I visited a builder of laser cells for mould and tool shops. They buy the arm, set it in their own enclosure beside their own controller, laser source and chiller, and sell the cell under their name. They want a floor-standing six-axis arm with a fibre-fed laser hardening head, 100 a year. It is a middle-priced product: cost matters, but a cell that stands still costs them more.

What it must do:
- Reach 1.5 m from the base axis to the tool face, and carry 10 kg with its centre up to 80 mm in front of that face and 50 mm off its axis.
- Turn 300° in all at the base and tilt the tool 100° each way; 150°/s on the first three axes, 220°/s on the last three.
- Return to a point within 0.1 mm.
- Harden a track at least 10 mm wide in one pass, with 40 mm of free air between head and work.
- Get into moulds: the wrist no more than 170 mm across.
- Stop the first three axes mechanically if control is lost at full speed with the payload on.
- Let the operator take out whatever the fume dirties, without tools and without realigning the beam.

What it must fit:
- Tool face to ISO 9409-1-50-4-M6, so that they can hang other tools on it.
- A 3 kW laser with a QBH fibre plug; water at 3 bar and air at 6 bar in 6 mm hose.
- Their drive cabinet, which gives the motors 220 V and 5.05 kW.
- A concrete floor, on 650 x 650 mm at most; 250 kg complete, for their lifting gear.
- A dry workshop with dust and metal chips: IP40.

Our shop mills, turns, cuts gears, works sheet, welds, prints and moulds plastics, paints and assembles; regular suppliers cast, forge, extrude, press and heat-treat, and sell drives, electronics and optics.

## Design

**What the stretched arm asks of each drive**

I start with the lengths. The shoulder stands 170 mm in front of the base axis, the upper arm is 620, the forearm 700 with its axis 80 above the elbow, and the wrist 110. Stretched, that is 170 + 620 + 705 = 1,495 mm to the wrist centre and 1,605 to the tool face.

The worst static case is the arm held out level with 10 kg, 80 mm beyond the face. I estimate 20 kg for the upper arm, 18 for the elbow, 9 for the forearm and 3 for the wrist, each with its drives. About J2 this gives (20 x 0.31 + 18 x 0.70 + 9 x 1.10 + 3 x 1.36 + 10 x 1.52) x 9.81 = 470 N m. A 1.8 kW motor gives 5.7 N m; through a cycloidal reducer of 121 at 80 % that is 550.

J3 needs (18 x 0.08 + 9 x 0.48 + 3 x 0.74 + 10 x 0.90) x 9.81 = 167 N m. A 750 W motor with a ratio of 81 would give 155 and sag, so I take 105, which gives 200. J5 needs (10 x 0.20 + 3 x 0.04) x 9.81 = 21 N m of its 22, J4 about 21 of 39, and J6 10 x 9.81 x 0.05 = 5 of 11.

J1 lifts nothing, but it swings an estimated 98 kg m², rotor included. Its peak of 980 N m gives 10 rad/s², so it reaches 190°/s in a third of a second. The six motors add up to 5,050 W, which is what the cabinet gives.

**Getting cables through the turning joints**

A motor on the J1 axis would be the simplest drive, but twelve cables would then have to wind round the outside of a joint that turns 330°. I put the motor 125 mm to one side, with 39 and 86 teeth of module 2 in front of a hollow reducer of 36.75, 81 in all. The harness rises through a steel sleeve of 50 mm bore. With a slack loop in the pedestal, 0.95 m of it lies free to take the twist: 165 / 0.95 = 174° a metre.

J2 and J3 have their motors on the axis, since there the cables can pass outside in a 32 mm conduit, clamped on each side of both joints. At the elbow it bends to about 62 mm by my estimate, against the 60 it allows. That is thin, and I want it cycled.

J4 is hollow again: a strain-wave unit with its motor 70 mm above the axis, and a sleeve of 21 mm bore for the four wrist cables.

At J5 a motor in line with the reducer would reach 152 mm from the middle plane on one side. I lay it across the forearm, 165 mm back, and drive by a toothed belt under a cover. The wrist is then 2 x (56 + 18) = 148 mm wide. A 6810 ball bearing on a hollow trunnion carries the wrist at the other side of the fork. The J6 motor's two leads pass through it and lie coiled like a clock spring, so J5 bends them and doesn't twist them.

Fibre and hoses stay outside. They are clamped only at the floor coupling and on the head, and slide through a guide on a post on the elbow.

**Structure**

Pedestal and turret are ductile iron: their weight loads no lifting drive, and they back the J1 and J2 stops. Upper arm, elbow, forearm and wrist body are A356, heat-treated to T6 before milling. An upper arm milled from solid would start as a block of 792 x 200 x 180 mm, 77 kg, to leave about 12. At 100 a year a cored sand casting with walls of about 10 mm is the better way, and it gives the conduit its recesses. The castings need draft and about 3 mm of stock on machined faces.

Twelve M10 screws hold the upper arm to the J2 reducer. At 45 kN each they grip 12 x 45 x 0.15 x 0.05 = 4 kN m by friction, against a drive peak of 1. Their heads would dent the aluminium, so they bear on a 4 mm steel ring.

The pedestal could be bolted straight to the concrete, on its 330 mm square. A floor plate of 560 x 580 x 25 mm spreads the anchors to 460 x 490, and two dowels bring the arm back to its place after a lift.

Gears are hobbed last, from 42CrMo4 that is already quenched and tempered, so no quench distorts them and no flank is ground. Brackets, the J5 motor plate and the covers over the pedestal's windows are laser-cut steel. The ABS covers are moulded. The forearm cover is used twice, so its tool makes 200 a year; the elbow cover and J3 hood pay theirs back slowly. I accept that for an even 3 mm wall; a shell thermoformed to the hood's 110 mm would thin at its corners.

**Stopping a runaway arm**

At J1 a soft S355 pin, 24 mm thick, hangs from the turret and meets a buffer 1° past the range. The drive's peak puts 980 / 0.165 = 5.9 kN on it, 75 mm below its socket: 5,900 x 75 / 1,357 = 330 MPa, just under the 345 at which it yields. A full-speed crash, about 540 J, bends it 28° by estimate, and it is replaced. A rigid stop would pass the whole blow into the castings. J2 has cast lugs and polyurethane buffers, sized for an estimated 230 J. At 173°/s arm and payload alone would bring that, and the motor's rotor perhaps 70 J more. I therefore limit J2 to 150°/s in its drive, which leaves (230 + 70) x (150 / 173)² = 226 J. But while the buffer gives, at least 226 / 50 = 4.5 mm at its 50 kN, the level arm's weight adds 470 x 4.5 / 145 = 15 J, and a drive that still pushes with its peak of 1,000 N m adds 31. That makes 272, so lugs and buffers must grow before release, and a test must show that they take the blow.

J3 has only a 28 mm buffer between lugs. It holds the drive's peak, but takes a blow of about 17 J where full speed brings 102. That leaves J3 to its software limit, which is no help once control is lost. It needs a mechanical stop for the full 102 J and its drive's push before release, and its range may shrink for it.

**The head**

A lens collimates the fibre's light to a beam 20 mm across. Two water-cooled copper mirrors fold it 50 mm aside and down again, and the second, faceted, makes a spot of 12 x 5 mm at 190 mm. A focusing lens would be simpler, but it would be one more heated glass above the fume. Block, window block, jet tubes and cross-jet take up 24 + 42 + 62 + 10 = 138 mm below the mirror's centre, which leaves 52 mm of free air.

The cross-jet blows fume aside. What gets past lands on a 30 mm window in a drawer with a thumb screw, and the mirrors stay untouched. Water passes aluminium and copper in one circuit, so I prescribe a corrosion inhibitor.

**Assembly and service**

The J1 drive goes into the upturned turret, then the pedestal; the whole stands on its plate before the J1 motor goes in. J2 and the upper arm follow. Elbow, forearm with wrist, and head are built on the bench. Four M8 screws, driven from outside, hold the forearm with its whole wrist. Each axis is mastered with a pin in two reamed holes, or with a stepped straight-edge on two milled flats.

**Check against the brief**

- Reach: met, 1,605 mm to the tool face.
- Payload: met on rated torque at J2, J3, J4 and J6, with estimated link masses. J5 isn't shown: 21 of 22 N m is too close for a guessed wrist. It is to be summed from the model and measured under load, and needs a larger reducer if it passes 22.
- Travel: met by the joints, 330° at the base and 115° of tilt each way. With the laser head on, its mast can swing against the forearm near full tilt, so the controller then sets J5's limit by where J6 stands. Whether 100° is left, with fibre and hoses on, is to be worked out; if not, the mast must change. With the upper arm far forward the folded wrist can reach the pedestal, so the controller narrows J3's range there.
- Speed: met, 150°/s at J2, the slowest main axis, and 250 at the slowest wrist axis. J2 to J5 then run above the motors' rated 3,000 rpm but below 5,000, so top speed is for moves, not for steady work.
- Repeatability: to be tested. The J1 mesh alone can add 0.08 / 86 / 36.75 x 1,605 = 0.04 mm.
- Track and free air: 12 mm nominal, to be tested on steel; 52 mm, met.
- Wrist width: met, 148 mm.
- Mechanical stops: J1 by estimate, to be worked out with its drive still pushing, and tested; J2 missed, 272 J against 230; J3 missed at full speed.
- Dirty optics: met for the window, whose drawer comes out by hand. Changing the glass in it takes two M3 screws, and the cross-jet hangs on two M4 set screws. Both need hand catches, unless the buyer agrees to a spare drawer and to wiping the jet in place.
- Tool face, fibre, hoses, 220 V and 5.05 kW: met, with four M6 on a 50 mm circle, a 3 kW QBH plug, 6 mm fittings and 5,050 W of 220 V motors.
- Floor space: met for the arm's foot, 560 x 580 mm. Fibre and hoses also need a loop about 840 mm across on the floor behind it, and with that the 650 x 650 mm is missed. I ask the buyer whether the enclosure can spare this floor.
- Concrete floor: not shown. A J2 crash brings 50 x 0.145 = 7 kN m, and the pull on the four M12 anchors is to be worked out.
- Life: not shown. J4's cables twist 180 / 0.5 = 360° a metre, all they are made for; they must be cycled, and the reducers' hours worked out.
- Mass: 217 kg by estimate, with 150 for the arm, 63 for the plate and 4 for the head. The arm may come out nearer 170, and 237 of 250 by estimate doesn't show it met. To be added up from the model, then weighed; the plate must lose what is over.
- IP40: the ways into pedestal, elbow and forearm have covers, plugs or grommets; to be tested.
- Price: not costed.

I haven't yet drawn the stronger J2 and J3 stops into the model that follows. They hold up the release, and so do the buyer's answers about the hose loop and the cleaning.

design.py (build123d, millimetres) builds the pieces and their assembly, and ends with product, the parts list, where each made piece names the folder of its shop programs. Part 1 of 5:

FILE: design.py
"""Six-axis arm, 1.5 m and 10 kg, with a fibre-fed laser hardening head.

Each link is drawn about its own joint: x forward, y to the robot's left, z up.
"""
import math
from bisect import bisect
from functools import cache
from itertools import accumulate
from types import SimpleNamespace as Sizes

from build123d import *


# ---------------------------------------------------------------- axes and pose
SHOULDER_OUT, SHOULDER_UP = 170, 475
UPPER_ARM, ELBOW_UP, FOREARM, WRIST = 620, 80, 700, 110
POSE = dict(J1=-20, J2=0, J3=7, J4=107, J5=23, J6=-111)
# J3's 160 degrees lie so that its stop holds the forearm off the turret. With the upper arm far forward, the controller keeps wrist and head off the pedestal
TRAVEL = dict(J1=(-165, 165), J2=(-70, 95), J3=(-92, 68), J4=(-180, 180), J5=(-115, 115), J6=(-360, 360))

# ---------------------------------------------------------------- standard sizes
PITCH = {3: 0.5, 4: 0.7, 5: 0.8, 6: 1.0, 8: 1.25, 10: 1.5, 12: 1.75, 16: 2.0}
TAP_DRILL = {3: 2.5, 4: 3.3, 5: 4.2, 6: 5.0, 8: 6.8, 10: 8.5, 12: 10.2, 16: 14.0}
CLEARANCE = {3: 3.4, 4: 4.5, 5: 5.5, 6: 6.6, 8: 9.0, 10: 11.0, 16: 18.0}
CAP_HEAD = {3: (5.5, 2.5), 4: (7, 3), 5: (8.5, 4), 6: (10, 5), 8: (13, 6), 10: (16, 8), 12: (18, 10), 16: (24, 14)}  # ISO 4762: head, key
COUNTERBORE = {3: 6.5, 4: 8.0, 5: 10.0, 6: 11.0, 8: 15.0, 10: 18.0, 16: 34.0}
FIT = 0.04  # play of a spigot in its H7 seat
PRESS = 0.02  # interference of a dowel in its hole, and of a ground seat in its bearing
# A diamond pin clocks a piece that a spigot centres: its lands stand across the line to that centre, and let its hole lie 0.1 nearer or further
DIAMOND = Sizes(land=0.2, under=0.02, shank={4: 3, 8: 6, 10: 8})  # the lands' width as a share of the head's diameter, how far they lie under it, and the shank of each head
FLOAT = 0.5  # end play of a support bearing's outer ring: the reducer locates the axis
STOCK = 3  # machining stock on cast faces
CORD, GROOVE_W, GROOVE_H = 2, 2.8, 1.6  # O-ring cord and its groove: squeezed 20 %, filled 70 %
SPIGOT_CORD, REBATE_W, REBATE_H = 1.5, 2.1, 1.2  # the same round a spigot
FACE_GROOVE_H = 1.1  # for that cord between faces that stand 0.1 apart
# Mastering: at J1, J2, J3 and J5 a pin passes two reamed holes in line. At J4 and J6 a stepped straight-edge lies on two milled flats,
# one on each link, which are parallel at the zero: a gap of 0.01 across the narrower flat is 0.02 degrees
ZERO_D, ZERO_DEPTH = 5, 8
X, Y, Z = Vector(1, 0, 0), Vector(0, 1, 0), Vector(0, 0, 1)


def ring(circle, count, start=0.0):
    """Points on a bolt circle."""
    turns = [math.radians(start + 360 * k / count) for k in range(count)]
    return [(circle / 2 * math.cos(a), circle / 2 * math.sin(a)) for a in turns]


def corners(across, high, at=(0, 0)):
    return [(at[0] + i * across / 2, at[1] + j * high / 2) for i, j in ((1, 1), (-1, 1), (-1, -1), (1, -1))]


def polar(radius, lean):
    """x and z of a point that leans forward from upright."""
    return radius * math.sin(math.radians(lean)), radius * math.cos(math.radians(lean))


def turned(points, angle):
    """Corners, with their radii, turned about the origin."""
    return [(*tuple(Vector(x, y).rotate(Axis.Z, angle))[:2], *radius) for x, y, *radius in points]


def facing(way, x=0.0, y=0.0, z=0.0):
    """The plane through a point that looks that way."""
    return Plane((x, y, z), Y if abs(way.X) > 0.5 else X, way)


# ---------------------------------------------------------------- bought drives
def servo(side, spigot, spigot_h, circle, screw, shaft, shaft_l, key, flange, stator, brake, encoder, cap, tip):
    return Sizes(**locals(), length=stator + brake + encoder, holes=ring(circle, 4, 45))


MOTOR_130 = servo(130, 110, 6, 145, 8, 22, 55, 8, 12, 94, 38, 43, 82, 8)
MOTOR_80 = servo(80, 70, 3, 90, 6, 19, 35, 6, 8, 85, 35, 25, 68, 5)
MOTOR_60 = servo(60, 50, 3, 70, 5, 14, 30, 5, 7, 68, 30, 22, 52, 5)
MOTOR_60_SHORT = servo(60, 50, 3, 70, 5, 14, 30, 5, 7, 48, 30, 22, 52, 0)
MOTOR_40 = servo(40, 30, 2.5, 46, 4, 8, 25, 3, 5, 46, 28, 16, 36, 0)

# Each reducer's z = 0 is the face of its flange that bears on the housing; the output looks to +z.
RV1 = Sizes(d=244, flange=35, nose=50, pilot=199, pilot_h=12, out=160, face=60, bore=70, ratio=36.75, screw=10, out_screw=10,
            holes=ring(224, 16, 11.25)[1:-1], out_holes=ring(124, 12, 15), in_holes=ring(86, 6), seal=90, hub=98, hub_h=18, dowel=(66, 0), dowel_d=10)
RV2 = Sizes(d=196, flange=50, nose=50, pilot=156, pilot_h=22, out=140, face=58, ratio=121, screw=8, out_screw=10, sunk=9,
            holes=ring(176, 16, 11.25), out_holes=ring(100, 12, 15), seal=70, hub=36, hub_z=(-42, 8), shank=22, shank_z=45, motor_z=-56, motor=MOTOR_130, dowel=(60, 0), dowel_d=10)
RV3 = Sizes(d=145, flange=20, nose=30, pilot=116, pilot_h=24, out=104, face=38, ratio=105, screw=6, out_screw=8, sunk=0,
            holes=ring(131, 16, 11.25), out_holes=ring(72, 8, 22.5), seal=48, hub=30, hub_z=(-68, -32), shank=16, shank_z=28, motor_z=-75, motor=MOTOR_80, dowel=(43, 0), dowel_d=8)
WAVE4 = Sizes(d=136, flange=16, pilot=104, pilot_h=46, out=112, face=23, bore=29, ratio=50, screw=5, out_screw=5, sunk=5.5,
              holes=ring(124, 12, 15), out_holes=ring(48, 12, 15), in_holes=ring(38, 4, 45), hub=46, hub_h=68, dowel=(-45, 0), dowel_d=6)
WAVE = Sizes(d=76, flange=7, pilot=58, pilot_h=2, nose=21, out=46, face=24, screw=4, out_screw=4, holes=ring(68, 8, 22.5), out_holes=ring(22, 6), dowels=ring(36, 2))
J5_RATIO, J6_RATIO = 80, 50
LARGE_PLUG = 23  # thread of the large motors' sockets
# Latching plugs of the small motors: wide, long, high. Each passes the conduit and the J4 sleeve beside the other cables
J3_PLUG, POWER_PLUG, ENCODER_PLUG, J6_POWER_PLUG, J6_ENCODER_PLUG = (14, 22, 11), (11, 18, 9), (10, 16, 8), (11, 8, 11), (10, 8, 11)
PLUG_NOSE = 3
CLAMP_RING_T = 4  # steel rings spread the J2 and J3 screws' load on the aluminium

# ---------------------------------------------------------------- floor plate and pedestal
PLATE_W, PLATE_L, PLATE_T, BASE_TURN = 560, 580, 25, -90
ANCHORS, ANCHOR_D = corners(PLATE_W - 100, PLATE_L - 90), 14
FOOT_BOLTS, FOOT_T, FOOT_SEAT = corners(330, 330), 30, 26
FOOT_CORNER, FOOT_WAIST, FOOT_R = 208, 181, 34
FOOT_DOWELS, FOOT_DOWEL_D, FOOT_SLOT = [(125, 165), (-125, -165)], 10, 12  # the second stands in a slot of that length, which points at the first
PEDESTAL_H, DECK_UNDER, PEDESTAL_WALL = 194, 172, 9
SKIRT = [(24, 174, 3.4), (45, 163, 2.9), (75, 150, 2.4), (125, 138, 2.1), (PEDESTAL_H + STOCK, 129, 2)]  # z, half width, fullness
BOX_BACK, BOX_W, BOX_H = -236, 170, 186
BOX_FACE = facing(-X, BOX_BACK, 0, 96)
BOX_WINDOW, BOX_SCREWS = (120, 110), corners(138, 128)
SIDE_FACE = facing(-Y, -190, 2 - BOX_W / 2, 112)
SIDE_SCREWS = corners(44, 84)  # of the cover over a window to the harness
# The J1 stop is a steel pin that is replaced after a crash. It stays straight under the drive's peak torque (6 kN). The stretched arm with payload, gears and rotor
# at full speed, 540 J, bends it 28 degrees and comes to rest at 178; it passes on 27 kN at most, which is 175 MPa in the lug and 100 in the turret's tail (EN-GJS-500-7)
STOP1 = Sizes(x=154, inner=127, outer=177, w=28, seat=195, top=239, root=3)  # the cast lug between the J1 buffers
BUFFER1 = Sizes(across=38, high=40, t=14, foot=2, screw=4, screws=[(-11, -11), (-11, 11)])  # the screws lie inside the pin's track
BUFFER1_FACES = [facing(way, STOP1.x, way.Y * STOP1.w / 2, STOP1.top - BUFFER1.high / 2) for way in (Y, -Y)]
J1_ZERO = (137, -6)
CARRIER_SEAT = 4
GALLERY_D, GALLERY_H = 82, 3  # under the J1 carrier, inside its O-ring: old grease gathers here and leaves by the drain
DRAIN_FACE, DRAIN_WELL = facing(Y, 0, 127, 181), (0, 39)
BOX_PLATE_T, SIDE_PLATE_T = 4, 5
POWER_SOCKET = Sizes(at=(-27, -25), d=56, flange=64, holes=corners(50, 50))
SIGNAL_SOCKET = Sizes(at=(34, -25), d=40, flange=52, holes=corners(42, 42))
BOARD = Sizes(w=96, h=46, t=1.6, at=(0, 29), holes=corners(88, 38), gap=10)
BOARD_PLUG, CELL_AT, CELL_SCREWS = (28, 15), (-26, -10), [(2.75, 6), (49.25, -6)]  # the holder of an AA cell
SLEEVE1 = Sizes(d=60, bore=50, flange=88, t=4, holes=ring(76, 4, 45), top=318)
HARNESS = {  # each cable's place round the J1 axis, and its diameter
    "J2 encoder": (20, 6), "J2 power": (54, 10), "J1 power": (96, 10), "J1 encoder": (132, 6), "J3 power": (162, 7), "J4 power": (193, 6),
    "J5 power": (220, 5), "J6 power": (246, 5), "J6 encoder": (272, 5), "J5 encoder": (298, 5), "J4 encoder": (324, 5), "J3 encoder": (350, 5)}
HARNESS_CIRCLE, CONDUIT_CIRCLE, HOSE_CIRCLE = 34, 18, 12.5  # on which the cables and hoses of each bundle lie
HARNESS_WAYS = {name: (*ring(HARNESS_CIRCLE, 1, turn)[0], d) for name, (turn, d) in HARNESS.items()}
CONDUIT_WAYS = {name: (*at, HARNESS[name][1]) for name, at in zip(
    ("J3 power", "J4 power", "J5 power", "J6 power", "J6 encoder", "J5 encoder", "J4 encoder", "J3 encoder"), [(0, 0), *ring(CONDUIT_CIRCLE, 7)])}
GRIP, RIM_T = 0.3, 1.5  # by which a grommet's or a clamp's way is narrower than its cable; the rim of a grommet or bush
EARTH_FACE = facing(-Z, -86, 0, DECK_UNDER)

# ---------------------------------------------------------------- turret
TURRET_UNDER = PEDESTAL_H - CARRIER_SEAT + RV1.face
TURRET_R, TURRET_DECK = 146, 322
GEARS1 = Sizes(module=2, pinion=39, wheel=86, z=TURRET_UNDER + RV1.hub_h, width=20, backlash=0.02)
J1_CENTRES = GEARS1.module * (GEARS1.pinion + GEARS1.wheel) / 2
J1_MOTOR_TURN = 108
J1_MOTOR = (J1_CENTRES * math.cos(math.radians(J1_MOTOR_TURN)), J1_CENTRES * math.sin(math.radians(J1_MOTOR_TURN)))
SPACER_T, SPACER_SPIGOT, SPACER_PLAY = 50, 100, 0.1  # the J1 mesh is set within this play before the screws are tightened
CLAMP_FACES = [facing(-Y, -20, -MOTOR_130.side / 2, 38), facing(X, MOTOR_130.side / 2, 15, 38)]  # on the spacer, for the J1 and J2 motors' cables
MOTOR_CLAMP = Sizes(long=18, wide=38, high=18, screw=5, ways=[(10, HARNESS["J1 power"][1]), (-10, HARNESS["J1 encoder"][1])])  # y and diameter of each way
GEAR_ROOM, GEAR_ROOF = 186, 294
BEARING1, SEAL1 = (100, 125, 13), (SLEEVE1.d, 80, 8)  # 6820 and a lip seal
DECK_REACH = 70  # of the gear deck from the J1 axis, to the front and the right: it is the wall round that bearing's seat
SEAL1_FACE = facing(-Z, z=GEAR_ROOF + BEARING1[2] + 3)
CAP1 = Sizes(d=86, t=4, hole=52, ear=13, screws=[(-30, 36), (-30, -36)])  # it shuts the waist's cable way and the gap over the seal; its grommet grips the harness
CHEEK_R, J2_SEAT, J2_MOTOR = 108, 4, 60
J2_FACE = facing(-Y, SHOULDER_OUT, J2_SEAT, SHOULDER_UP)
J2_MOTOR_FACE = facing(Y, SHOULDER_OUT, J2_MOTOR, SHOULDER_UP)
# The J2 stops are cast on, and sized for 230 J and 50 kN. The stretched arm with payload and rotor brings 226 J at 150 degrees/s, to which the drive is limited
STOP2 = Sizes(r=145, across=34, long=40, ear=34, end=-22, leans=(23, -3), past=1.5)  # the upper arm's lug meets a buffer this many degrees past each end of the range
STOP2_LEANS = [(STOP2.leans[0] + TRAVEL["J2"][1] + STOP2.past, 1), (STOP2.leans[1] + TRAVEL["J2"][0] - STOP2.past, -1)]  # of the buffers' faces, and the side that their lugs are on
BUFFER2 = Sizes(across=32, high=STOP2.across, t=18, foot=2, screw=5, screws=[(0, 0)], y=-36)
BUFFER2_FACES = [Plane(Pos(SHOULDER_OUT, BUFFER2.y, SHOULDER_UP) * Rot(0, lean, 0) * facing(-side * X, side * BUFFER2.t, 0, STOP2.r).location) for lean, side in STOP2_LEANS]
FIN_LEAN = 4
J2_ZERO = polar(STOP2.r, FIN_LEAN)
TAIL = Sizes(end=188, w=68, under=STOP1.top + 55, top=342)  # it holds the J1 stop pin, which bends in the room under it
STOP_PIN = Sizes(d=24, socket=40, tip=201, past=1)  # it meets a buffer this many degrees past each end of the J1 range
PIN_REACH = (STOP1.w / 2 + BUFFER1.t + STOP_PIN.d / 2) / math.sin(math.radians(180 - TRAVEL["J1"][1] - STOP_PIN.past))
PIN_FACE, PIN_SCREW_FACE = facing(-Z, -PIN_REACH, 0, TAIL.under), facing(Z, -PIN_REACH, 0, TAIL.top)
RIM_LUGS = (180, -142)  # how far the rim's two front corners reach to the sides
DECK_FACE, DECK_PLUG = facing(Z, z=TURRET_DECK), (-74, 32)
J1_PORT, J2_PORT = facing(-Y, 0, -124, TURRET_UNDER + 29), facing(Z, SHOULDER_OUT, 35, SHOULDER_UP + 104)  # for grease
SPACER_HOLES = [(J1_MOTOR[0] + x, J1_MOTOR[1] + y) for x, y in MOTOR_130.holes]
BRACKET = Sizes(at=(-76, -20), t=4, w=60, foot=34, high=72, radius=4, gland=42, holes=[(-9, 6), (9, 6)])

# ---------------------------------------------------------------- upper arm: z, y outside, y inside, half depth
ARM_ROWS = [(-100, -114, -58, 100), (30, -132, -60, 98), (90, -168, -66, 90), (145, -194, -82, 81), (240, -202, -110, 71),
            (355, -202, -127, 64), (480, -195, -131, 62), (570, -179, -127, 66), (UPPER_ARM + 72, -152, -110, 72)]
ARM_WALL, HUB_SEAT = 10, 4
LOW_HUB = Sizes(r=98, face=J2_SEAT - RV2.face + HUB_SEAT, floor=-78, recess=150, mouth=84)
J3_SEAT = -68
TOP_HUB = Sizes(r=70, face=J3_SEAT - RV3.face + HUB_SEAT, floor=-124, recess=104, mouth=-52)
STOP3 = Sizes(r=96, boss=49, lug=28, draft=1.2, lean=105, past=1)  # a lug of the elbow meets the buffer this many degrees past each end of the range
BUFFER3 = Sizes(across=28, high=0, t=28, foot=17, screw=10, screws=[(0, 0)])
LUG3_W = STOP3.lug + 2 * (TOP_HUB.face + BUFFER3.t) * math.tan(math.radians(STOP3.draft))  # at the buffer's end
STOP3_APART = STOP3.past + math.degrees(math.asin((LUG3_W + BUFFER3.across) / 2 / STOP3.r))  # the middles of lug and buffer, at each end of the range
BUFFER3_LEAN = STOP3.lean + TRAVEL["J3"][1] + STOP3_APART
ARM_STOP, ELBOW_LUGS = polar(STOP3.r, BUFFER3_LEAN), (STOP3.lean, BUFFER3_LEAN + STOP3_APART - TRAVEL["J3"][0])
J3_ZERO = polar(90, ELBOW_LUGS[1])
ARM_PADS, PAD_SCREWS = [(-197, 132, 28), (-199, 506, 46)], [(-12, 0), (12, 0)]  # y, z and height of the pads for hose clamps
CONDUIT_SEATS = [(facing(-Y, 0, -92, 91), 44), (facing(-Y, 0, -133, 559), 26)]  # in each mouth, and how high the clamp holds the conduit's axis over it
CONDUIT_CLAMP_W, CONDUIT_FOOT = 18, 4  # a clamp's width, and its foot under the screw's head

# ---------------------------------------------------------------- elbow housing
BARREL_R, J3_MOTOR, ELBOW_SIDE = 78, J3_SEAT - RV3.motor_z, 50
ELBOW_BACK, ELBOW_FRONT, ELBOW_TOP, NOSE_R = -15, 185, 191, 69
GEARS4 = Sizes(module=1.25, pinion=37, wheel=75, x=ELBOW_FRONT - WAVE4.hub_h, width=12, backlash=0.05)
J4_MOTOR_UP = ELBOW_UP + GEARS4.module * (GEARS4.pinion + GEARS4.wheel) / 2
J4_MOTOR, BULKHEAD = 85, 99
J3_FACE, J4_FACE = facing(-Y, y=J3_SEAT), facing(X, ELBOW_FRONT, 0, ELBOW_UP)
BACK_FACE, BACK_SCREWS = facing(-X, ELBOW_BACK, 0, 134), corners(90, 76)
GLAND_BORE, CONDUIT_D = 30, 32
GROMMET_TURNS = (90, 31)  # of the conduit's two grommets, between which its cables lie untwisted
GLAND_GROMMET = Sizes(long=12, flange=40, squeezed=1.3)  # it grips the eight cables at each end of the conduit
GLAND_FACE, GLAND_SCREWS = facing(-Y, 42, -66, 136), corners(42, 42)
TOP_FACE, TOP_SCREWS = facing(Z, 95, 0, ELBOW_TOP), corners(70, 64)
HOOD_FACE, HOOD_SCREWS = facing(Y, y=ELBOW_SIDE), corners(120, 60)
J3_PORT, J4_PORT = facing(-X, -75, -25), facing(Y, 129, 65.5, ELBOW_UP)  # for grease
BOSS_PORT = facing(X, 178, 0, J4_MOTOR_UP + 14)
SLEEVE4 = Sizes(d=26, bore=21, flange=38, t=3, seat=27, back=82)  # pressed into the reducer's output, and shut in by the J4 flange
J4_FLATS = [facing(-Y, ELBOW_FRONT - 9, 3 - NOSE_R, ELBOW_UP), facing(-Y, ELBOW_FRONT + 38, -59.5)]  # for mastering: on the elbow's nose and the forearm's neck
SEAL4 = (SLEEVE4.d, 36, 7)

# ---------------------------------------------------------------- forearm and wrist
FOREARM_BACK, NECK_SEAT = ELBOW_FRONT + WAVE4.face, 3
FLANGE4 = Sizes(d=110, t=16, bore=30, recess=60, sunk=6)  # on the J4 reducer's output, inside the neck
NECK_ROWS = [(FOREARM_BACK - NECK_SEAT - 4, 62, 62, 2), (228, 62, 62, 2), (275, 51, 51, 2), (330, 42, 42, 2), (400, 42, 43, 2.2),
             (470, 45, 46, 2.8), (540, 47, 51, 3.5), (600, 44, 52, 3.5), (640, 36, 47, 3.5)]  # x, half width, half height, fullness
NECK_WEB, NECK_BORE, CORE_HOLE = 16, 36, 60  # the core's print leaves a hole in the fork's crotch, which is plugged
# Four screws, sunk in the neck's cone, hold the forearm with its whole wrist to the J4 flange. They lean out, so that a straight driver clears the fork.
# Their 59 kN keep the joint shut to 900 N m of bending and 400 of torque; the drives give 350 and 98
NECK_SCREWS = Sizes(radius=46, lean=10, turns=(30, 150, 210, 330), grip=21, sunk_d=18, aside=2)
NECK_SCREW_FACES = [Plane(Rot(0, 0, turn) * Pos(NECK_SCREWS.radius, 0, FLANGE4.t) * Rot(0, NECK_SCREWS.lean, 0)) for turn in NECK_SCREWS.turns]  # on the flange
NECK_SCREW_SEATS = [Plane(facing(X, FOREARM_BACK).location * face.location).offset(NECK_SCREWS.grip) for face in NECK_SCREW_FACES]
FORK_SIDE, FORK_GAP, FORK_CROTCH, FORK_R = 56, 75, 620, 52
CHEEK_BACK, CHEEK_H, CHEEK_RIM = 472, 46, 11
COVER_SCREWS = [(FOREARM + FORK_R - 4.5, 0), *[(x, side * z) for x, z in ((FOREARM - 10, 47), (600, 45), (510, 42.5)) for side in (1, -1)]]
COVER_H, COVER_LIP, COVER_FOOT = 18, 1.5, 7
GASKET_T, GASKET_SET = 2, 1.4  # the cover's lip and feet stop on the casting, and squeeze the foam 30 %
WRIST_R, WRIST_SIDE, WRIST_FRONT, WRIST_NOSE = 50, 36, 56, 42
J5_ZERO = 7 - WRIST_R
J5_FACE = 28  # where the wrist bears on the J5 reducer
J5_SEAT = J5_FACE + WAVE.face - WAVE.flange
PULLEY = Sizes(teeth=24, pitch=5, od=37.05, flange=42, width=13, y=55.5)  # HTD 5M
BELT_LENGTH, BELT_W, BELT_T = 450, 9, 1.7
J5_MOTOR_X, J5_MOTOR = FOREARM - (BELT_LENGTH - PULLEY.teeth * PULLEY.pitch) / 2, 39
PLATE5_T, PLATE5_OUTLINE, PLATE5_TRAVEL = 5, (102, 64, 16, (2, 0)), 1.5  # it slides 1 forward to take the belt and 0.8 back to tension it
PLATE5_SCREWS = corners(86, 20, PLATE5_OUTLINE[3])  # between the belt's runs
BEARING5, BEARING5_Y = (50, 65, 7), -49  # 6810
TRUNNION = Sizes(bore=22, spigot=32, seat=BEARING5[0] + PRESS, lip=53, holes=ring(40, 6, 30))
COUPLER_FACE, COUPLER_SCREWS, COUPLER = facing(-Y, 618, BEARING5_Y, -14), [(0, -17), (0, 17)], (16, 26, 11)  # where the J6 motor's coiled leads unplug
J6_LEADS, J6_LEAD_D = [(J6_POWER_PLUG, 1), (J6_ENCODER_PLUG, -1)], 4  # each lead's plug and side
LEAD_CLAMP = Sizes(long=10, wide=24, high=11, screw=4, ways=[(side * COUPLER[1] / 4, J6_LEAD_D) for _, side in J6_LEADS])  # between the coupler and the coils
LEAD_CLAMP_FACE = COUPLER_FACE.shift_origin(COUPLER_FACE.origin + 30 * X)
# A bracket reaches back into the neck past the J5 motor; two clamps on it take J4's twist off the wrist's plugs
WRIST_BRACKET = Sizes(t=2, w=24, radius=2, gap=24, foot=17, reach=61, holes=[(-7, 12), (7, 12)], clamp=52)
WRIST_BRACKET_FACE = facing(-X, J5_MOTOR_X - 34, BEARING5_Y + WRIST_BRACKET.gap / 2)
WRIST_FOOT_FACE, WRIST_CLAMP_FACE = (Plane((x, 0, z), Z, way) for x, z, way in (
    (-WRIST_BRACKET.gap / 2, 0, -X), (WRIST_BRACKET.gap / 2 + WRIST_BRACKET.t, WRIST_BRACKET.clamp, X)))  # on the bracket
WRIST_CLAMP = Sizes(long=14, wide=24, high=11, screw=4, ways=[(y, HARNESS["J5 power"][1]) for y in (7, -7)])
COIL = Sizes(outer=35, inner=23, y=(-64, -68.5), eighths=(13, 17))  # of each lead round the J5 axis
GROMMET_WAYS = [(4.5 * side, 0) for _, side in J6_LEADS]
MOUNT_T, MOUNT_DOWELS = 14, [(0, 35), (0, -35)]
J6_SEAT = WRIST_FRONT + MOUNT_T
TOOL_FLAT = 28.5  # for mastering, against the side of the J6 motor mount
TOOL = Sizes(d=63, recess=31.5, recess_h=6, holes=ring(50, 4, 45), dowel=(0, 25), t=WRIST - J6_SEAT - WAVE.face)  # ISO 9409-1-50-4-M6

# ---------------------------------------------------------------- laser head, from the tool flange, and the masts
ADAPTER_T, ADAPTER_SCREWS = 14, corners(62, 54)
ADAPTER_DOWELS, COLUMN_DOWELS, COLUMN_SLOT = [(31, 0), (-31, 0)], [(17, 8), (17, -50)], 7  # the column's second dowel passes the mast freely, and stands in a slot of that length
HEAD_PLATE_T, MAST_T, COLUMN_SCREWS = 15, 10, [(-14, 22), (14, 22), (-14, -25), (14, -25)]
COLUMN, COLUMN_TOP, COLUMN_FOOT = 50, 35, -75
COLUMN_BACK = ADAPTER_T + HEAD_PLATE_T + MAST_T
BEAM_X, BEAM_OFFSET, BEAM_D = COLUMN_BACK + COLUMN / 2, 50, 26
OPTIC_D, LENS_T, LENS_SLEEVE, SLEEVE_SEAT = 30, 5, 26, 4
WINDOW_D, WINDOW_T, WINDOW_BORE = 30, 2, 24  # the beam is 19 across here
DRAWER = Sizes(w=36, t=14, back=19.5, tab=5, high=25, screw=19.5, play=0.1)
# A retainer, screwed into the drawer, holds the window. Its two PTFE-coated FKM rings lie in grooves behind a metal lip, and cling to it:
# one presses the glass, the other slides under the mirror block by a ramp
RETAINER = Sizes(under=6, ring=26, lip=26.4, screws=[(-13.5, 13.5), (13.5, -13.5)], sunk=3.2, ramp=15)
OPTIC_SCREWS, NOZZLE_SCREWS = corners(39, 39), corners(39, 43)
WATER_WAYS, WATER_PORTS = (11, -42), (-9, 9)
WATER_DRILLINGS = [(-17.5, -z) for z in WATER_WAYS]
BLOCK_H, BLOCK_DEPTH, MIRROR_REACH, MIRROR_FLANGE = 48, 56, 26, 10
BEAM_Z, BLOCK_FOOT = COLUMN_FOOT - BLOCK_H / 2, COLUMN_FOOT - BLOCK_H
MIRROR_SCREWS, MIRROR_PORTS = [(0, 20), (0, -20)], [(-10, 0), (10, 0)]
MIRROR_DOWELS = [(11, 18), (-11, 18)]  # each mirror fits its own end only, and one way round
SWITCH_FACE = facing(X, BLOCK_DEPTH / 2, BEAM_OFFSET / 2, 10)
NOZZLE_H, JET_TUBES, JET_TUBE_D, JET_DROP = 42, [(-12, 28), (12, 28)], 8, 62
JET_T, JET_BORE, JET_SOCKET, JET_SOCKET_D = 10, 4, 6, 7
# Each tube's turned end slides into the block until its nose stands on the floor. An O-ring round the nose passes the set screw's hole freely,
# and is squeezed 21 % between shoulder and floor
JET_TUBE_IN, JET_PLAY, JET_NOSE, JET_RING = 22, 0.08, Sizes(d=5.2, h=0.95), (5, 1.2)
JET_TOP = BLOCK_FOOT - NOZZLE_H - JET_DROP
AIR_FACE = facing(X, COLUMN / 2, JET_TUBES[0][1], -13)
MAST_TOP, MAST_Y, MAST_W = 208, 12, 26
GUIDE_T, GUIDE_SCREWS = 12, [(-7, 0), (7, 0)]
GUIDE = Sizes(left=-38, right=26, front=-8, split=22, cap=15, fibre=(5, 18), hoses=(-17, 19), screws=[(-32, 0), (20, 0)], mouth=1.5)  # x and diameter of its two split ways
FOOT_PLATE_T, POST_L, POST_SCREWS = 10, 260, [(-6, 0), (6, 0)]

# ---------------------------------------------------------------- the work
ROLL_D, ROLL_L, ROLL_AT, ROLL_TURN = 130, 430, (254, -364), -2
TIMBER, TIMBER_AT, TIMBER_BEVEL = (66, 175, 50), (56, -24), 35  # its middle is measured from the roll's end


# ================================================================ flowing bodies
def section(x, y0, y1, z0, z1, n, slope):
    """The outline across X at x. n: 2 an ellipse, 6 nearly square. Both halves lean in from the middle by slope, the draft."""
    y, mid, half, edges = (y0 + y1) / 2, (z0 + z1) / 2, (y1 - y0) / 2, []
    for high in (z1 - mid, z0 - mid):
        lean = min(slope * abs(high), 0.6 * half)
        turns = [k * math.pi / 400 for k in range(401)]
        rise = [abs(math.sin(t)) ** (2 / n) if 0 < k < 400 else 0 for k, t in enumerate(turns)]
        fine = [Vector(x, y + (half - lean * r) * math.copysign(abs(math.cos(t)) ** (2 / n), math.cos(t)), mid + high * r) for t, r in zip(turns, rise)]
        run = [0, *accumulate((b - a).length for a, b in zip(fine, fine[1:]))]
        spots = [(bisect(run, s := run[-1] * k / 12) - 1, s) for k in range(1, 12)]
        points = [fine[0], *(fine[i] + (fine[i + 1] - fine[i]) * ((s - run[i]) / (run[i + 1] - run[i])) for i, s in spots), fine[-1]]
        ways = [Vector(0, -lean, way * high).normalized() * (run[-1] / 12) for way in (1, -1)]
        edges.append(Edge.make_spline(points, ways, parameters=list(range(13)), scale=False))
    return Wire(edges)


def barrel(row, depth):
    """Rows that close an end as a barrel about y."""
    x, y0, y1, z0, z1, n = row
    return [(x + depth * (1 - math.sqrt(1 - f * f)), y0, y1, z0 * f, z1 * f, n) for f in (0.12, 0.2, 0.3, 0.4, 0.5, 0.6, 0.7, 0.8, 0.87, 0.93, 0.97, 0.99, 1)]


def even(rows, count):
    """Rows at even steps, on curves that pass through the given ones and never overshoot them."""
    steps = [math.hypot(b[0] - a[0], max(abs(v - u) for u, v in zip(a[1:5], b[1:5]))) for a, b in zip(rows, rows[1:])]
    rates = [[(v - u) / h for u, v in zip(a, b)] for a, b, h in zip(rows, rows[1:], steps)]
    slopes = [rates[0], *([2 * p * q / (p + q) if p * q > 0 else 0 for p, q in zip(a, b)] for a, b in zip(rates, rates[1:])), rates[-1]]
    out = []
    for i in range(count):
        s, k = i * sum(steps) / (count - 1), 0
        while k < len(steps) - 1 and s > steps[k]:
            s, k = s - steps[k], k + 1
        t, h = s / steps[k], steps[k]
        out.append([(1 + 2 * t) * (1 - t) ** 2 * a + t * (1 - t) ** 2 * h * p + t * t * (3 - 2 * t) * b + t * t * (t - 1) * h * q
                    for a, b, p, q in zip(rows[k], rows[k + 1], slopes[k], slopes[k + 1])])
    return out


def body(rows, at=Plane.XY, draft=1.5, count=20):
    """A smooth solid along X through rows (x, y0, y1, z0, z1, n), drafted from its middle plane."""
    return Solid.make_loft([at * section(*row, math.tan(math.radians(draft))) for row in even(rows, count)])


# ================================================================ outlines and features
def outline(points):
    """A flat face through corners (x, y) or (x, y, radius)."""
    with BuildSketch(mode=Mode.PRIVATE) as sketch:
        with BuildLine():
            Polyline(*[p[:2] for p in points], close=True)
        make_face()
        for x, y, radius in (p for p in points if len(p) > 2):
            fillet(sketch.vertices().sort_by_distance((x, y, 0))[0], radius)
    face = sketch.face()
    return face if face.normal_at().Z > 0 else -face


def rectangle(across, high, radius, at=(0, 0)):
    return outline([(x, y, radius) if radius else (x, y) for x, y in corners(across, high, at)])


def disc(d, at=(0, 0)):
    return Face(Wire.make_circle(d / 2, Plane((*at, 0))))


def prism(face, shape, height, mode=Mode.ADD, taper=0):
    """Extrudes a flat shape from a plane."""
    extrude(face * shape, abs(height), dir=face.z_dir * math.copysign(1, height), taper=taper, mode=mode)


def round_bodies(face, profile, points=((0, 0),), mode=Mode.ADD):
    """Revolves a profile of (radius, height[, corner radius]) about the plane's normal, at each point."""
    solid = Solid.revolve(Plane.XZ * outline(profile), 360, Axis.Z)
    add([solid.moved(face.location * Pos(x, y)) for x, y in points], mode=mode)


def tube(inner, outer, z0, z1, edge=0.0):
    """The profile of a ring or, with no inner diameter, a disc; its outer edges are chamfered."""
    r = outer / 2
    return [(inner / 2, z0), *([(r - edge, z0), (r, z0 + edge), (r, z1 - edge), (r - edge, z1)] if edge else [(r, z0), (r, z1)]), (inner / 2, z1)]


FEATURES = []  # what the piece in hand has machined, in order: its programs and thread lists follow from this


def point(d):
    return d / 2 / math.tan(math.radians(59))


def faced(face, within=None):
    """Mills away all that stands above the plane, or only what stands within that shape."""
    FEATURES.append(Sizes(kind="face", face=face, within=within))
    if within:
        prism(face, within, STOCK + 5, Mode.SUBTRACT)
    else:
        split(bisect_by=face, keep=Keep.BOTTOM)


def bore(face, d, depth, at=(0, 0), lead=0.0, above=STOCK + 5, through=False):
    """A round seat; one with a lead-in is an H7 fit."""
    FEATURES.append(Sizes(kind="bore", face=face, d=d, depth=depth, at=at, lead=lead, above=above, through=through))
    r = d / 2
    mouth = [(r, -lead), (r + lead, 0), (r + lead, 0.01), (0, 0.01)] if lead else [(r, above), (0, above)]
    round_bodies(face, [(0, -depth), (r, -depth), *mouth], [at], Mode.SUBTRACT)


def sealed_bore(face, d, depth, at=(0, 0), through=False):
    """A spigot's seat; the flange squeezes an O-ring in the rebate at its mouth."""
    bore(face, d + 2 * REBATE_W, REBATE_H, at, above=0)
    bore(face.offset(-REBATE_H), d, depth - REBATE_H, at, lead=0.3, through=through)


def lead_in(face, d, lead):
    """A chamfer on a bore's far mouth."""
    FEATURES.append(Sizes(kind="chamfer", face=face, d=d, lead=lead))
    round_bodies(face, [(0, -lead), (d / 2, -lead), (d / 2 + lead, 0), (0, 0)], mode=Mode.SUBTRACT)


def pocket(face, shape, depth, above=STOCK + 5, through=False, root=0):
    """root: the radius between its walls and its floor."""
    FEATURES.append(Sizes(kind="pocket", face=face, shape=shape, depth=depth, above=above, through=through, root=root))
    with BuildPart(mode=Mode.PRIVATE) as room:
        prism(face.offset(above), shape, -above - depth)
        if root:
            fillet(room.faces().sort_by(Axis(face.origin, face.z_dir))[0].edges(), root)
    add(room.part, mode=Mode.SUBTRACT)


def face_groove(face, inner):
    """For an O-ring that clings to the inner wall."""
    FEATURES.append(Sizes(kind="groove", face=face, inner=inner, outer=inner + 2 * REBATE_W, depth=FACE_GROOVE_H))
    round_bodies(face, tube(inner, inner + 2 * REBATE_W, -FACE_GROOVE_H, 0), mode=Mode.SUBTRACT)


def drilled(face, points, d, depth, above=0.0, flat=False):
    """Holes that end in the drill's point, or flat."""
    FEATURES.append(Sizes(kind="drill", face=face, points=points, d=d, depth=depth, above=above, flat=flat))
    round_bodies(face, [(0, -depth - (0 if flat else point(d))), (d / 2, -depth), (d / 2, above), (0, above)], points, Mode.SUBTRACT)


def counterbored(face, points, size, sunk, depth, above=0.0):
    drilled(face, points, COUNTERBORE[size], sunk, above, flat=True)
    drilled(face.offset(-sunk), points, CLEARANCE[size], depth - sunk + 0.5)


def tapped(face, points, size, depth, hole=None):
    """Threads of that depth, in holes that go three pitches further."""
    hole, core = hole or depth + 3 * PITCH[size], TAP_DRILL[size]
    FEATURES.append(Sizes(kind="tap", face=face, points=points, size=size, depth=depth, hole=hole))
    round_bodies(face, [(0, -hole - point(core)), (core / 2, -hole), (core / 2, -depth), (size / 2, -depth), (size / 2, 0), (0, 0)], points, Mode.SUBTRACT)


def ream_drill(d):
    """The stock drill that goes before a reamer."""
    step = 0.05 if d < 13 else 0.25
    return round(round((d - 0.2) / step) * step, 2)


def reamed(face, points, d, depth, past=1):
    """The drill goes that far past the reamer; in a jig both run to one stop."""
    FEATURES.append(Sizes(kind="ream", face=face, points=points, d=d, depth=depth, hole=depth + past))
    core = ream_drill(d)
    step = [(core / 2, -depth - past)] if past else []
    round_bodies(face, [(0, -depth - past - point(core)), *step, (core / 2, -depth), (d / 2, -depth), (d / 2, 0), (0, 0)], points, Mode.SUBTRACT)


def grease_port(face, depth, above=4):
    """A spot face, and the thread of a plug in a hole that opens into a gear room."""
    drilled(face, [(0, 0)], 18, 0, above, flat=True)
    tapped(face, [(0, 0)], 10, 12.5, hole=depth)


def zero_hole(face, depth=ZERO_DEPTH, above=0, past=1):
    """A hole for the mastering gauge, in a spot face if metal stands above the plane."""
    if above:
        drilled(face, [(0, 0)], COUNTERBORE[4], 0, above, flat=True)
    reamed(face, [(0, 0)], ZERO_D, depth, past)


def dowel_holes(face, points, d, tight, depth=None, past=1):
    """A dowel is pressed one diameter deep into one piece, and slides into the other."""
    reamed(face, points, d - PRESS if tight else d + PRESS, depth or (d if tight else d + 1), past)


def diamond_seats(face, points, d, depth=None):
    """A diamond pin's shank is pressed in until its head stands on the face."""
    reamed(face, points, DIAMOND.shank[d] - PRESS, depth or d)


def dowel_slot(face, at, toward, d, long, depth=None):
    """It holds a dowel across its line to another, and leaves their distance free."""
    with BuildSketch(mode=Mode.PRIVATE) as slot:
        with Locations(at):
            SlotOverall(long, d + FIT, rotation=math.degrees(math.atan2(toward[1] - at[1], toward[0] - at[0])))
    pocket(face, slot.face(), depth or d + 1, above=0)


def back_faced(face, d, hole, depth, width):
    """A seat on the far side of a wall of that depth, cut through its hole."""
    FEATURES.append(Sizes(kind="back", face=face, d=d, hole=hole, depth=depth, width=width))
    round_bodies(face, tube(0, d, -depth - width, -depth), mode=Mode.SUBTRACT)


def machining(make, *sizes):
    """A piece, and the features that are machined in it."""
    FEATURES.clear()
    return make(*sizes), FEATURES.copy()


# ================================================================ castings: each skin carries its stock and draft, each room is what the core leaves
UPRIGHT = Plane((0, 0, 0), Z, X)  # rows run up z; their y is the link's -y


@cache
def pedestal_skin():
    with BuildPart() as skin:
        with BuildSketch(Plane.XY.offset(-STOCK)) as foot:
            with BuildLine():
                tips = corners(2 * FOOT_CORNER, 2 * FOOT_CORNER)
                for a, waist, b in zip(tips, ring(2 * FOOT_WAIST, 4, 90), tips[1:] + tips[:1]):
                    ThreePointArc(a, waist, b)
            make_face()
            fillet(foot.vertices(), FOOT_R)
        extrude(amount=FOOT_T + STOCK, taper=3)
        fillet(skin.edges().group_by(Axis.Z)[-1], 4)
        add(body([(z, -half, half, -half, half, n) for z, half, n in SKIRT], UPRIGHT, 0, 12))
        fillet(skin.edges(Select.NEW), 6)
        with BuildPart() as box:
            prism(Plane.XY.offset(-STOCK), rectangle(150, BOX_W + 6, 14, (BOX_BACK - 5.5 + 75, 0)), BOX_H + STOCK, taper=1.2)
            fillet(box.edges().group_by(Axis.Z)[-1], 8)
        fillet(skin.edges(Select.NEW), 6)
        with BuildPart():  # the J1 stop's lug on its corbel
            inner, outer, half, top = STOP1.inner, STOP1.outer, STOP1.w / 2 + 2, STOP1.top + STOCK
            prism(Plane.XZ.offset(-30), outline([(inner - 2, 140), (inner + 5, 140), (outer + 1, 190, 8), (outer, top), (inner + 0.5, top)]), 60)
            flank = [(half + 9, 135), (half + 7, STOP1.seat + 2, 3), (half + 1.5, STOP1.seat + 7, 3), (half, top + 1)]
            prism(Plane.YZ.offset(inner - 5), outline([*flank, *[(-y, *rest) for y, *rest in flank[::-1]]]), 60, Mode.INTERSECT)
    return skin.part


@cache
def pedestal_room():
    with BuildPart() as room:
        rows = [(-STOCK - 1, 162, 3.2), (24, 158, 3.1), (45, 152, 2.8), *[(z, half - PEDESTAL_WALL - 1, n) for z, half, n in SKIRT[2:4]], (DECK_UNDER - STOCK, 122, 2)]
        add(body([(z, -half, half, -half, half, n) for z, half, n in rows], UPRIGHT, 0, 12))
        prism(Plane.XY.offset(-STOCK - 1), rectangle(140, BOX_W - 24, 10, (BOX_BACK + 11 + 70, 0)), DECK_UNDER - 2, taper=1.5)
    return room.part


def turret_roof():
    """The draft of the gear deck, top and bottom."""
    fall = 200 * math.tan(math.radians(1.2))
    low, high = TURRET_UNDER + 3, TURRET_DECK + STOCK + fall
    return outline([(0, low), (200, low + fall), (200, high - fall), (0, high), (-200, high - fall), (-200, low + fall)])


@cache
def turret_skin():
    under, (mx, my) = TURRET_UNDER, J1_MOTOR
    cheek, inner = (facing(way, SHOULDER_OUT, 0, SHOULDER_UP) for way in (Y, -Y))  # the cheek's y points down
    with BuildPart() as skin:
        round_bodies(Plane.XY, [(0, under - 7), (TURRET_R, under - 7), (TURRET_R, under + 16, 6), (132, under + 18, 3), (128, under + 34, 9), (98, under + 54, 30), (0, under + 66)])
        prism(Plane.YZ.offset(-180), outline([(0, under - 6), (150, under - 2.5), (150, under - 9), (-150, under - 9), (-150, under - 2.5)]), 360, Mode.SUBTRACT)
        end, low, high = -TAIL.end - 6, TAIL.under - STOCK, TAIL.top + STOCK
        tail = outline([(end, low, 4), (-142, low, 8), (-124, under + 14), (-80, under + 14), (-80, TURRET_DECK - 2), (-124, TURRET_DECK - 2, 6), (-143, high, 8), (end, high, 8)])
        for way in (1, -1):
            prism(Plane.XZ, tail, way * TAIL.w / 2, taper=2)
        for reach in RIM_LUGS:
            way = math.copysign(1, reach) * Y
            prism(facing(way, 60, way.Y * 90, under + 8.5), rectangle(70, 14, 5), abs(reach) - 90, taper=1.2)
        with BuildPart():  # the gear deck
            prism(Plane.XY.offset(under), outline([(DECK_REACH, 0), (66, 96), (mx + 71, 112, 20), (mx + 68, my + 70, 22), (mx - 68, my + 70, 22), (mx - 76, 0),
                                                   (-84, -DECK_REACH, 40), (60, -DECK_REACH, 50)]), 90)
            prism(Plane.YZ.offset(-200), turret_roof(), 400, Mode.INTERSECT)
        round_bodies(cheek, [(0, 0), (CHEEK_R, 0), (CHEEK_R - 2, 46, 10), (CHEEK_R - 10, 49), (CHEEK_R - 12, J2_MOTOR + 1, 7), (0, J2_MOTOR + 6)])
        leg = outline([(-96, 10), (-132, 190), (-48, 204), (-42, 166, 30), (70, 70), (60, 10)])
        prism(cheek, leg, 44, taper=3)
        buttress = outline([(-72, 58), (-104, 84, 12), (-124, 206), (-82, 210), (-58, 160, 30), (34, 98, 5), (28, 80)])
        prism(cheek.offset(30), buttress, 72, taper=2)
        prism(cheek.offset(103), outline([(-88, 102, 8), (-96, 168, 8), (-66, 152, 16), (2, 102, 6)]), -58, Mode.SUBTRACT, 2)
        prism(inner, outline(turned([(-34, 82), (-15, STOP2.r + 12, 12), (15, STOP2.r + 12, 12), (34, 82)], -FIN_LEAN)), -18, taper=5)  # the fin of the zero hole
        fillet(skin.edges(Select.NEW), 4)
        for lean, side in STOP2_LEANS:  # an ear for each J2 stop, and the lug on it that backs the buffer
            front, rear, tip = side * (BUFFER2.t - 4), side * (BUFFER2.t + STOP2.long), STOP2.r + STOP2.across / 2 + 2
            ear = [(-side * 10, 80), (front - side * 5, tip + 5, 10), (rear + side * 5, tip + 5, 10), (rear + side * 16, 50)]
            prism(inner, outline(turned(ear, -lean)), -STOP2.ear, taper=4)
            lug = [(x, z, 5) for x, z in corners(abs(rear - front), STOP2.across + 4, ((front + rear) / 2, STOP2.r))]
            prism(inner.offset(-2), outline(turned(lug, -lean)), BUFFER2.across / 2 - BUFFER2.y + 2, taper=1.5)
            fillet(skin.edges(Select.NEW), 3)
    return skin.part

@cache
def turret_room():
    with BuildPart() as room:
        round_bodies(Plane.XY, [(0, TURRET_UNDER - 12), (GEAR_ROOM / 2, TURRET_UNDER - 12), (GEAR_ROOM / 2 - 1, GEAR_ROOF - 2, 4), (31, GEAR_ROOF - 2), (31, TURRET_DECK + 10), (0, TURRET_DECK + 10)])
        round_bodies(Plane.XY, [(0, GEARS1.z - 4), (45, GEARS1.z - 4, 3), (46, TURRET_DECK + 10), (0, TURRET_DECK + 10)], [J1_MOTOR])
    return room.part


def arm_rows(rows):
    return [(z, -inside, -outside, -half, half, 4.5) for z, outside, inside, half in rows]


@cache
def upper_arm_skin():
    first, *middle, last = arm_rows(ARM_ROWS)
    with BuildPart() as skin:
        add(body([*barrel(first, 100), *middle, *barrel(last, -72)[::-1]], UPRIGHT, count=44))
        for hub, z in ((LOW_HUB, 0), (TOP_HUB, UPPER_ARM)):
            with BuildPart():
                round_bodies(facing(Y, 0, hub.face, z), [(0, -42), (hub.r - 14, -42), (hub.r - 2, -24), (hub.r, -14), (hub.r, 5), (0, 5)])
                prism(facing(Z, 0, hub.face, z - 100), outline([(0, 4.5), (-100, 2.2), (-100, -50), (100, -50), (100, 2.2)]), 200, Mode.INTERSECT)
        with BuildPart():  # the J2 stop's lug above the shoulder
            (front, rear), low, high = STOP2.leans, STOP2.r - STOP2.across / 2, STOP2.r + STOP2.across / 2
            sole = polar(low, front)[1] - 2
            prism(Plane.XZ, outline([(0, sole), (*polar(low, front), 3), (*polar(high, front), 3), (0, high), polar(high, rear), polar(sole + 0.5, rear)]), 105)
            prism(Plane.XY, outline([(0, STOP2.end + 4), (-80, STOP2.end + 2), (-80, -110), (80, -110), (80, STOP2.end + 2)]), 200, Mode.INTERSECT)
        for y, z, high in ARM_PADS:
            for way in (1, -1):
                prism(Plane.YZ, rectangle(24, high, 4, (y + 10, z)), way * 24, taper=1.5)
        x, z = J3_ZERO
        prism(Plane.YZ, rectangle(24, 24, 6, (TOP_HUB.face - 14, UPPER_ARM + z)), x - 11, taper=1.5)  # the ear of the J3 zero hole
        prism(Plane.YZ, rectangle(50, 30, 6, (TOP_HUB.face - 16, UPPER_ARM + ARM_STOP[1])), -STOP3.boss, taper=1.5)  # the boss of the elbow's buffer
    return skin.part


def recess(hub):
    """A hub's outer recess, drawn out to a mouth where the conduit passes."""
    r, tip, way = hub.recess / 2, 28, math.copysign(1, hub.mouth)
    sin = (r - tip) / abs(hub.mouth)
    cos = math.sqrt(1 - sin * sin)
    a, b = (r * cos, way * r * sin), (tip * cos, hub.mouth + way * tip * sin)
    with BuildSketch(mode=Mode.PRIVATE) as sketch:
        with BuildLine():
            ThreePointArc(a, (0, -way * r), (-a[0], a[1]))
            ThreePointArc(b, (0, hub.mouth + way * tip), (-b[0], b[1]))
            Line(a, b)
            Line((-a[0], a[1]), (-b[0], b[1]))
        make_face()
    return sketch.face()


@cache
def upper_arm_room():
    rows = [(z, outside + ARM_WALL + 1, inside - ARM_WALL - 1, half - ARM_WALL) for z, outside, inside, half in ARM_ROWS[4:7]]
    rows = [(50, -122, -86, 40), (95, -152, -96, 64), (145, -183, -110, 71), *rows, (545, -178, -140, 50), (590, -166, -138, 30)]  # the wall is 28 thick under the stop's lug
    with BuildPart() as room:
        add(body(arm_rows(rows), UPRIGHT, 0))
        for hub, z in ((LOW_HUB, 0), (TOP_HUB, UPPER_ARM)):
            prism(facing(-Y, 0, hub.floor - STOCK, z), disc(hub.recess - 2), 20)
            prism(facing(-Y, 0, hub.floor - 16, z), recess(hub), 202 + hub.floor)
    return room.part


@cache
def elbow_skin():
    with BuildPart() as skin:
        round_bodies(facing(Y), [(0, J3_SEAT - STOCK), (BARREL_R - 2, J3_SEAT - STOCK), (BARREL_R, 0), (BARREL_R - 1.5, ELBOW_SIDE + STOCK), (0, ELBOW_SIDE + STOCK)])
        # the body that holds the J4 motor, over the web that joins it to the barrel
        side = outline([(ELBOW_BACK - 4, 40), (ELBOW_BACK - 4, ELBOW_TOP + 4, 8), (158, ELBOW_TOP + 4, 22), (158, 28, 30), (40, -52), (0, 0)])
        for way in (Y, -Y):
            with BuildPart() as half:
                prism(Plane.XZ, side, (ELBOW_SIDE + STOCK) * -way.Y, taper=1.5)
                fillet(half.faces().sort_by(Axis((0, 0, 0), way))[-1].edges().filter_by(lambda e: e.center().Z > 60 and e.center().X > 0 or e.center().Z > 150), 6)
        round_bodies(J4_FACE, [(0, -100), (40, -100), (NOSE_R - 2, -70, 20), (NOSE_R, 2), (0, 5)])
        fillet(skin.edges(Select.NEW), 5)
        round_bodies(facing(X, z=J4_MOTOR_UP), [(0, 110), (40, 110), (38, 179, 10), (0, 181)])
        fillet(skin.edges(Select.NEW), 4)
        round_bodies(GLAND_FACE, [(0, -18), (52, -18), (46, STOCK, 5), (0, STOCK)])
        fillet(skin.edges(Select.NEW), 4)
        for lean in ELBOW_LUGS:  # stop lugs
            prism(Plane.XZ, rectangle(STOP3.lug, 30, 6, (0, 87)).rotate(Axis.Z, -lean), 22 - J3_SEAT, taper=STOP3.draft)
    return skin.part


@cache
def elbow_room():
    with BuildPart() as room:
        prism(facing(X, ELBOW_BACK + 8, 0, 123), rectangle(84, 122, 10), J4_MOTOR - STOCK - ELBOW_BACK - 8)
        fillet(room.faces().filter_by(Plane.YZ).edges(), 3)
        round_bodies(GLAND_FACE, [(0, -28), (38, -28), (36, -13, 5), (0, -13)])
        prism(facing(X, ELBOW_BACK - 6, 0, 136), rectangle(70, 94, 8), 20)
        round_bodies(facing(X, z=ELBOW_UP), [(0, BULKHEAD), (50, BULKHEAD, 3), (50, 134), (48, 138), (48, ELBOW_FRONT + 8), (0, ELBOW_FRONT + 8)])
        round_bodies(facing(X, z=J4_MOTOR_UP), [(0, 70), (21, 70), (21, BULKHEAD), (30, BULKHEAD, 3), (29, 164, 8), (0, 164)])
    return room.part


def cheek_outline(inset=0.0):
    """The flat side of the fork, which its cover takes up."""
    r, high = FORK_R - inset, CHEEK_H - inset
    with BuildSketch(mode=Mode.PRIVATE) as sketch:
        with BuildLine():
            nose = CenterArc((FOREARM, 0), r, -92, 184)
            Polyline(nose @ 1, (CHEEK_BACK + inset, high), (CHEEK_BACK + inset, -high), nose @ 0)
        make_face()
        fillet(sketch.vertices().group_by(Axis.X)[0], 30 - inset)
    return sketch.face()


@cache
def forearm_skin():
    with BuildPart() as skin:
        prism(Plane.XZ.offset(-FORK_SIDE - 5), cheek_outline(), 2 * FORK_SIDE + 10)
        side = FORK_SIDE + 2
        prism(Plane.YZ.offset(400), outline([(side + 1.4, 0), (side, 60), (-side, 60), (-side - 1.4, 0), (-side, -60), (side, -60)]), 400, Mode.INTERSECT)
        add(body([(x, -wide, wide, -high, high, n) for x, wide, high, n in NECK_ROWS], draft=0, count=24))
        fillet(skin.edges(Select.NEW), 3)
        back = FOREARM_BACK - NECK_SEAT
        prism(Plane.XZ.offset(-70), outline([(back - 3.5, 0), (back - 2, 70), (back - 9, 70), (back - 9, -70), (back - 2, -70)]), 140, Mode.SUBTRACT)
        gap = outline([(FORK_CROTCH + 2, FORK_GAP / 2, 10), (FORK_CROTCH + 2, -FORK_GAP / 2, 10), (800, -FORK_GAP / 2), (800, FORK_GAP / 2)])
        for way in (1, -1):
            prism(Plane.XY, gap, 60 * way, Mode.SUBTRACT, -1.2)
    return skin.part


@cache
def forearm_room():
    with BuildPart() as room:
        rows = [(FOREARM_BACK + FLANGE4.t + NECK_WEB, 33, 33, 2), (330, 34, 34, 2), (400, 34, 35, 2.2), (470, 33, 38, 2.8), (510, 31, 41, 4), (606, 31, 42, 4)]
        add(body([(x, -wide, wide, -high, high, n) for x, wide, high, n in rows], draft=0, count=14))
        prism(facing(Y, J5_MOTOR_X, -FORK_SIDE - 8), rectangle(72, 66, 8), 2 * FORK_SIDE + 16)
        round_bodies(facing(X), tube(0, NECK_BORE - 2 * STOCK, FOREARM_BACK, FOREARM_BACK + 45))
        seat, web = WAVE4.out / 2 - STOCK, FOREARM_BACK + FLANGE4.t - STOCK
        round_bodies(facing(X), [(0, FOREARM_BACK - 12), (seat, FOREARM_BACK - 12), (seat, web, 3), (0, web)])
        round_bodies(facing(X), tube(0, CORE_HOLE, FORK_CROTCH - 20, FORK_CROTCH + 6))
    return room.part


@cache
def wrist_skin():
    with BuildPart() as skin:
        with BuildSketch(Plane.XZ) as side:
            Circle(WRIST_R)
            Polygon((10, -WRIST_R + 1), (WRIST_FRONT + STOCK, -WRIST_NOSE), (WRIST_FRONT + STOCK, WRIST_NOSE), (10, WRIST_R - 1), align=None)
            fillet(side.vertices().group_by(Axis.X)[-1], 2)
        extrude(amount=WRIST_SIDE + 2, both=True, taper=1.2)
    return skin.part


@cache
def wrist_room():
    with BuildPart() as room:
        prism(facing(X, -37), rectangle(44, 46, 4), WRIST_FRONT + 44)
        fillet(room.faces().sort_by(Axis.X)[0].edges(), 3)
    return room.part


# ================================================================ made pieces: base
def make_floor_plate():
    top = facing(Z, z=PLATE_T)
    with BuildPart() as part:
        prism(Plane.XY, rectangle(PLATE_W, PLATE_L, 3), PLATE_T)
        drilled(top, ANCHORS, ANCHOR_D, PLATE_T + 1)
        tapped(top, FOOT_BOLTS, 16, PLATE_T + 4)
        dowel_holes(top, turned(FOOT_DOWELS, BASE_TURN), FOOT_DOWEL_D, True, past=0)
    return part.part
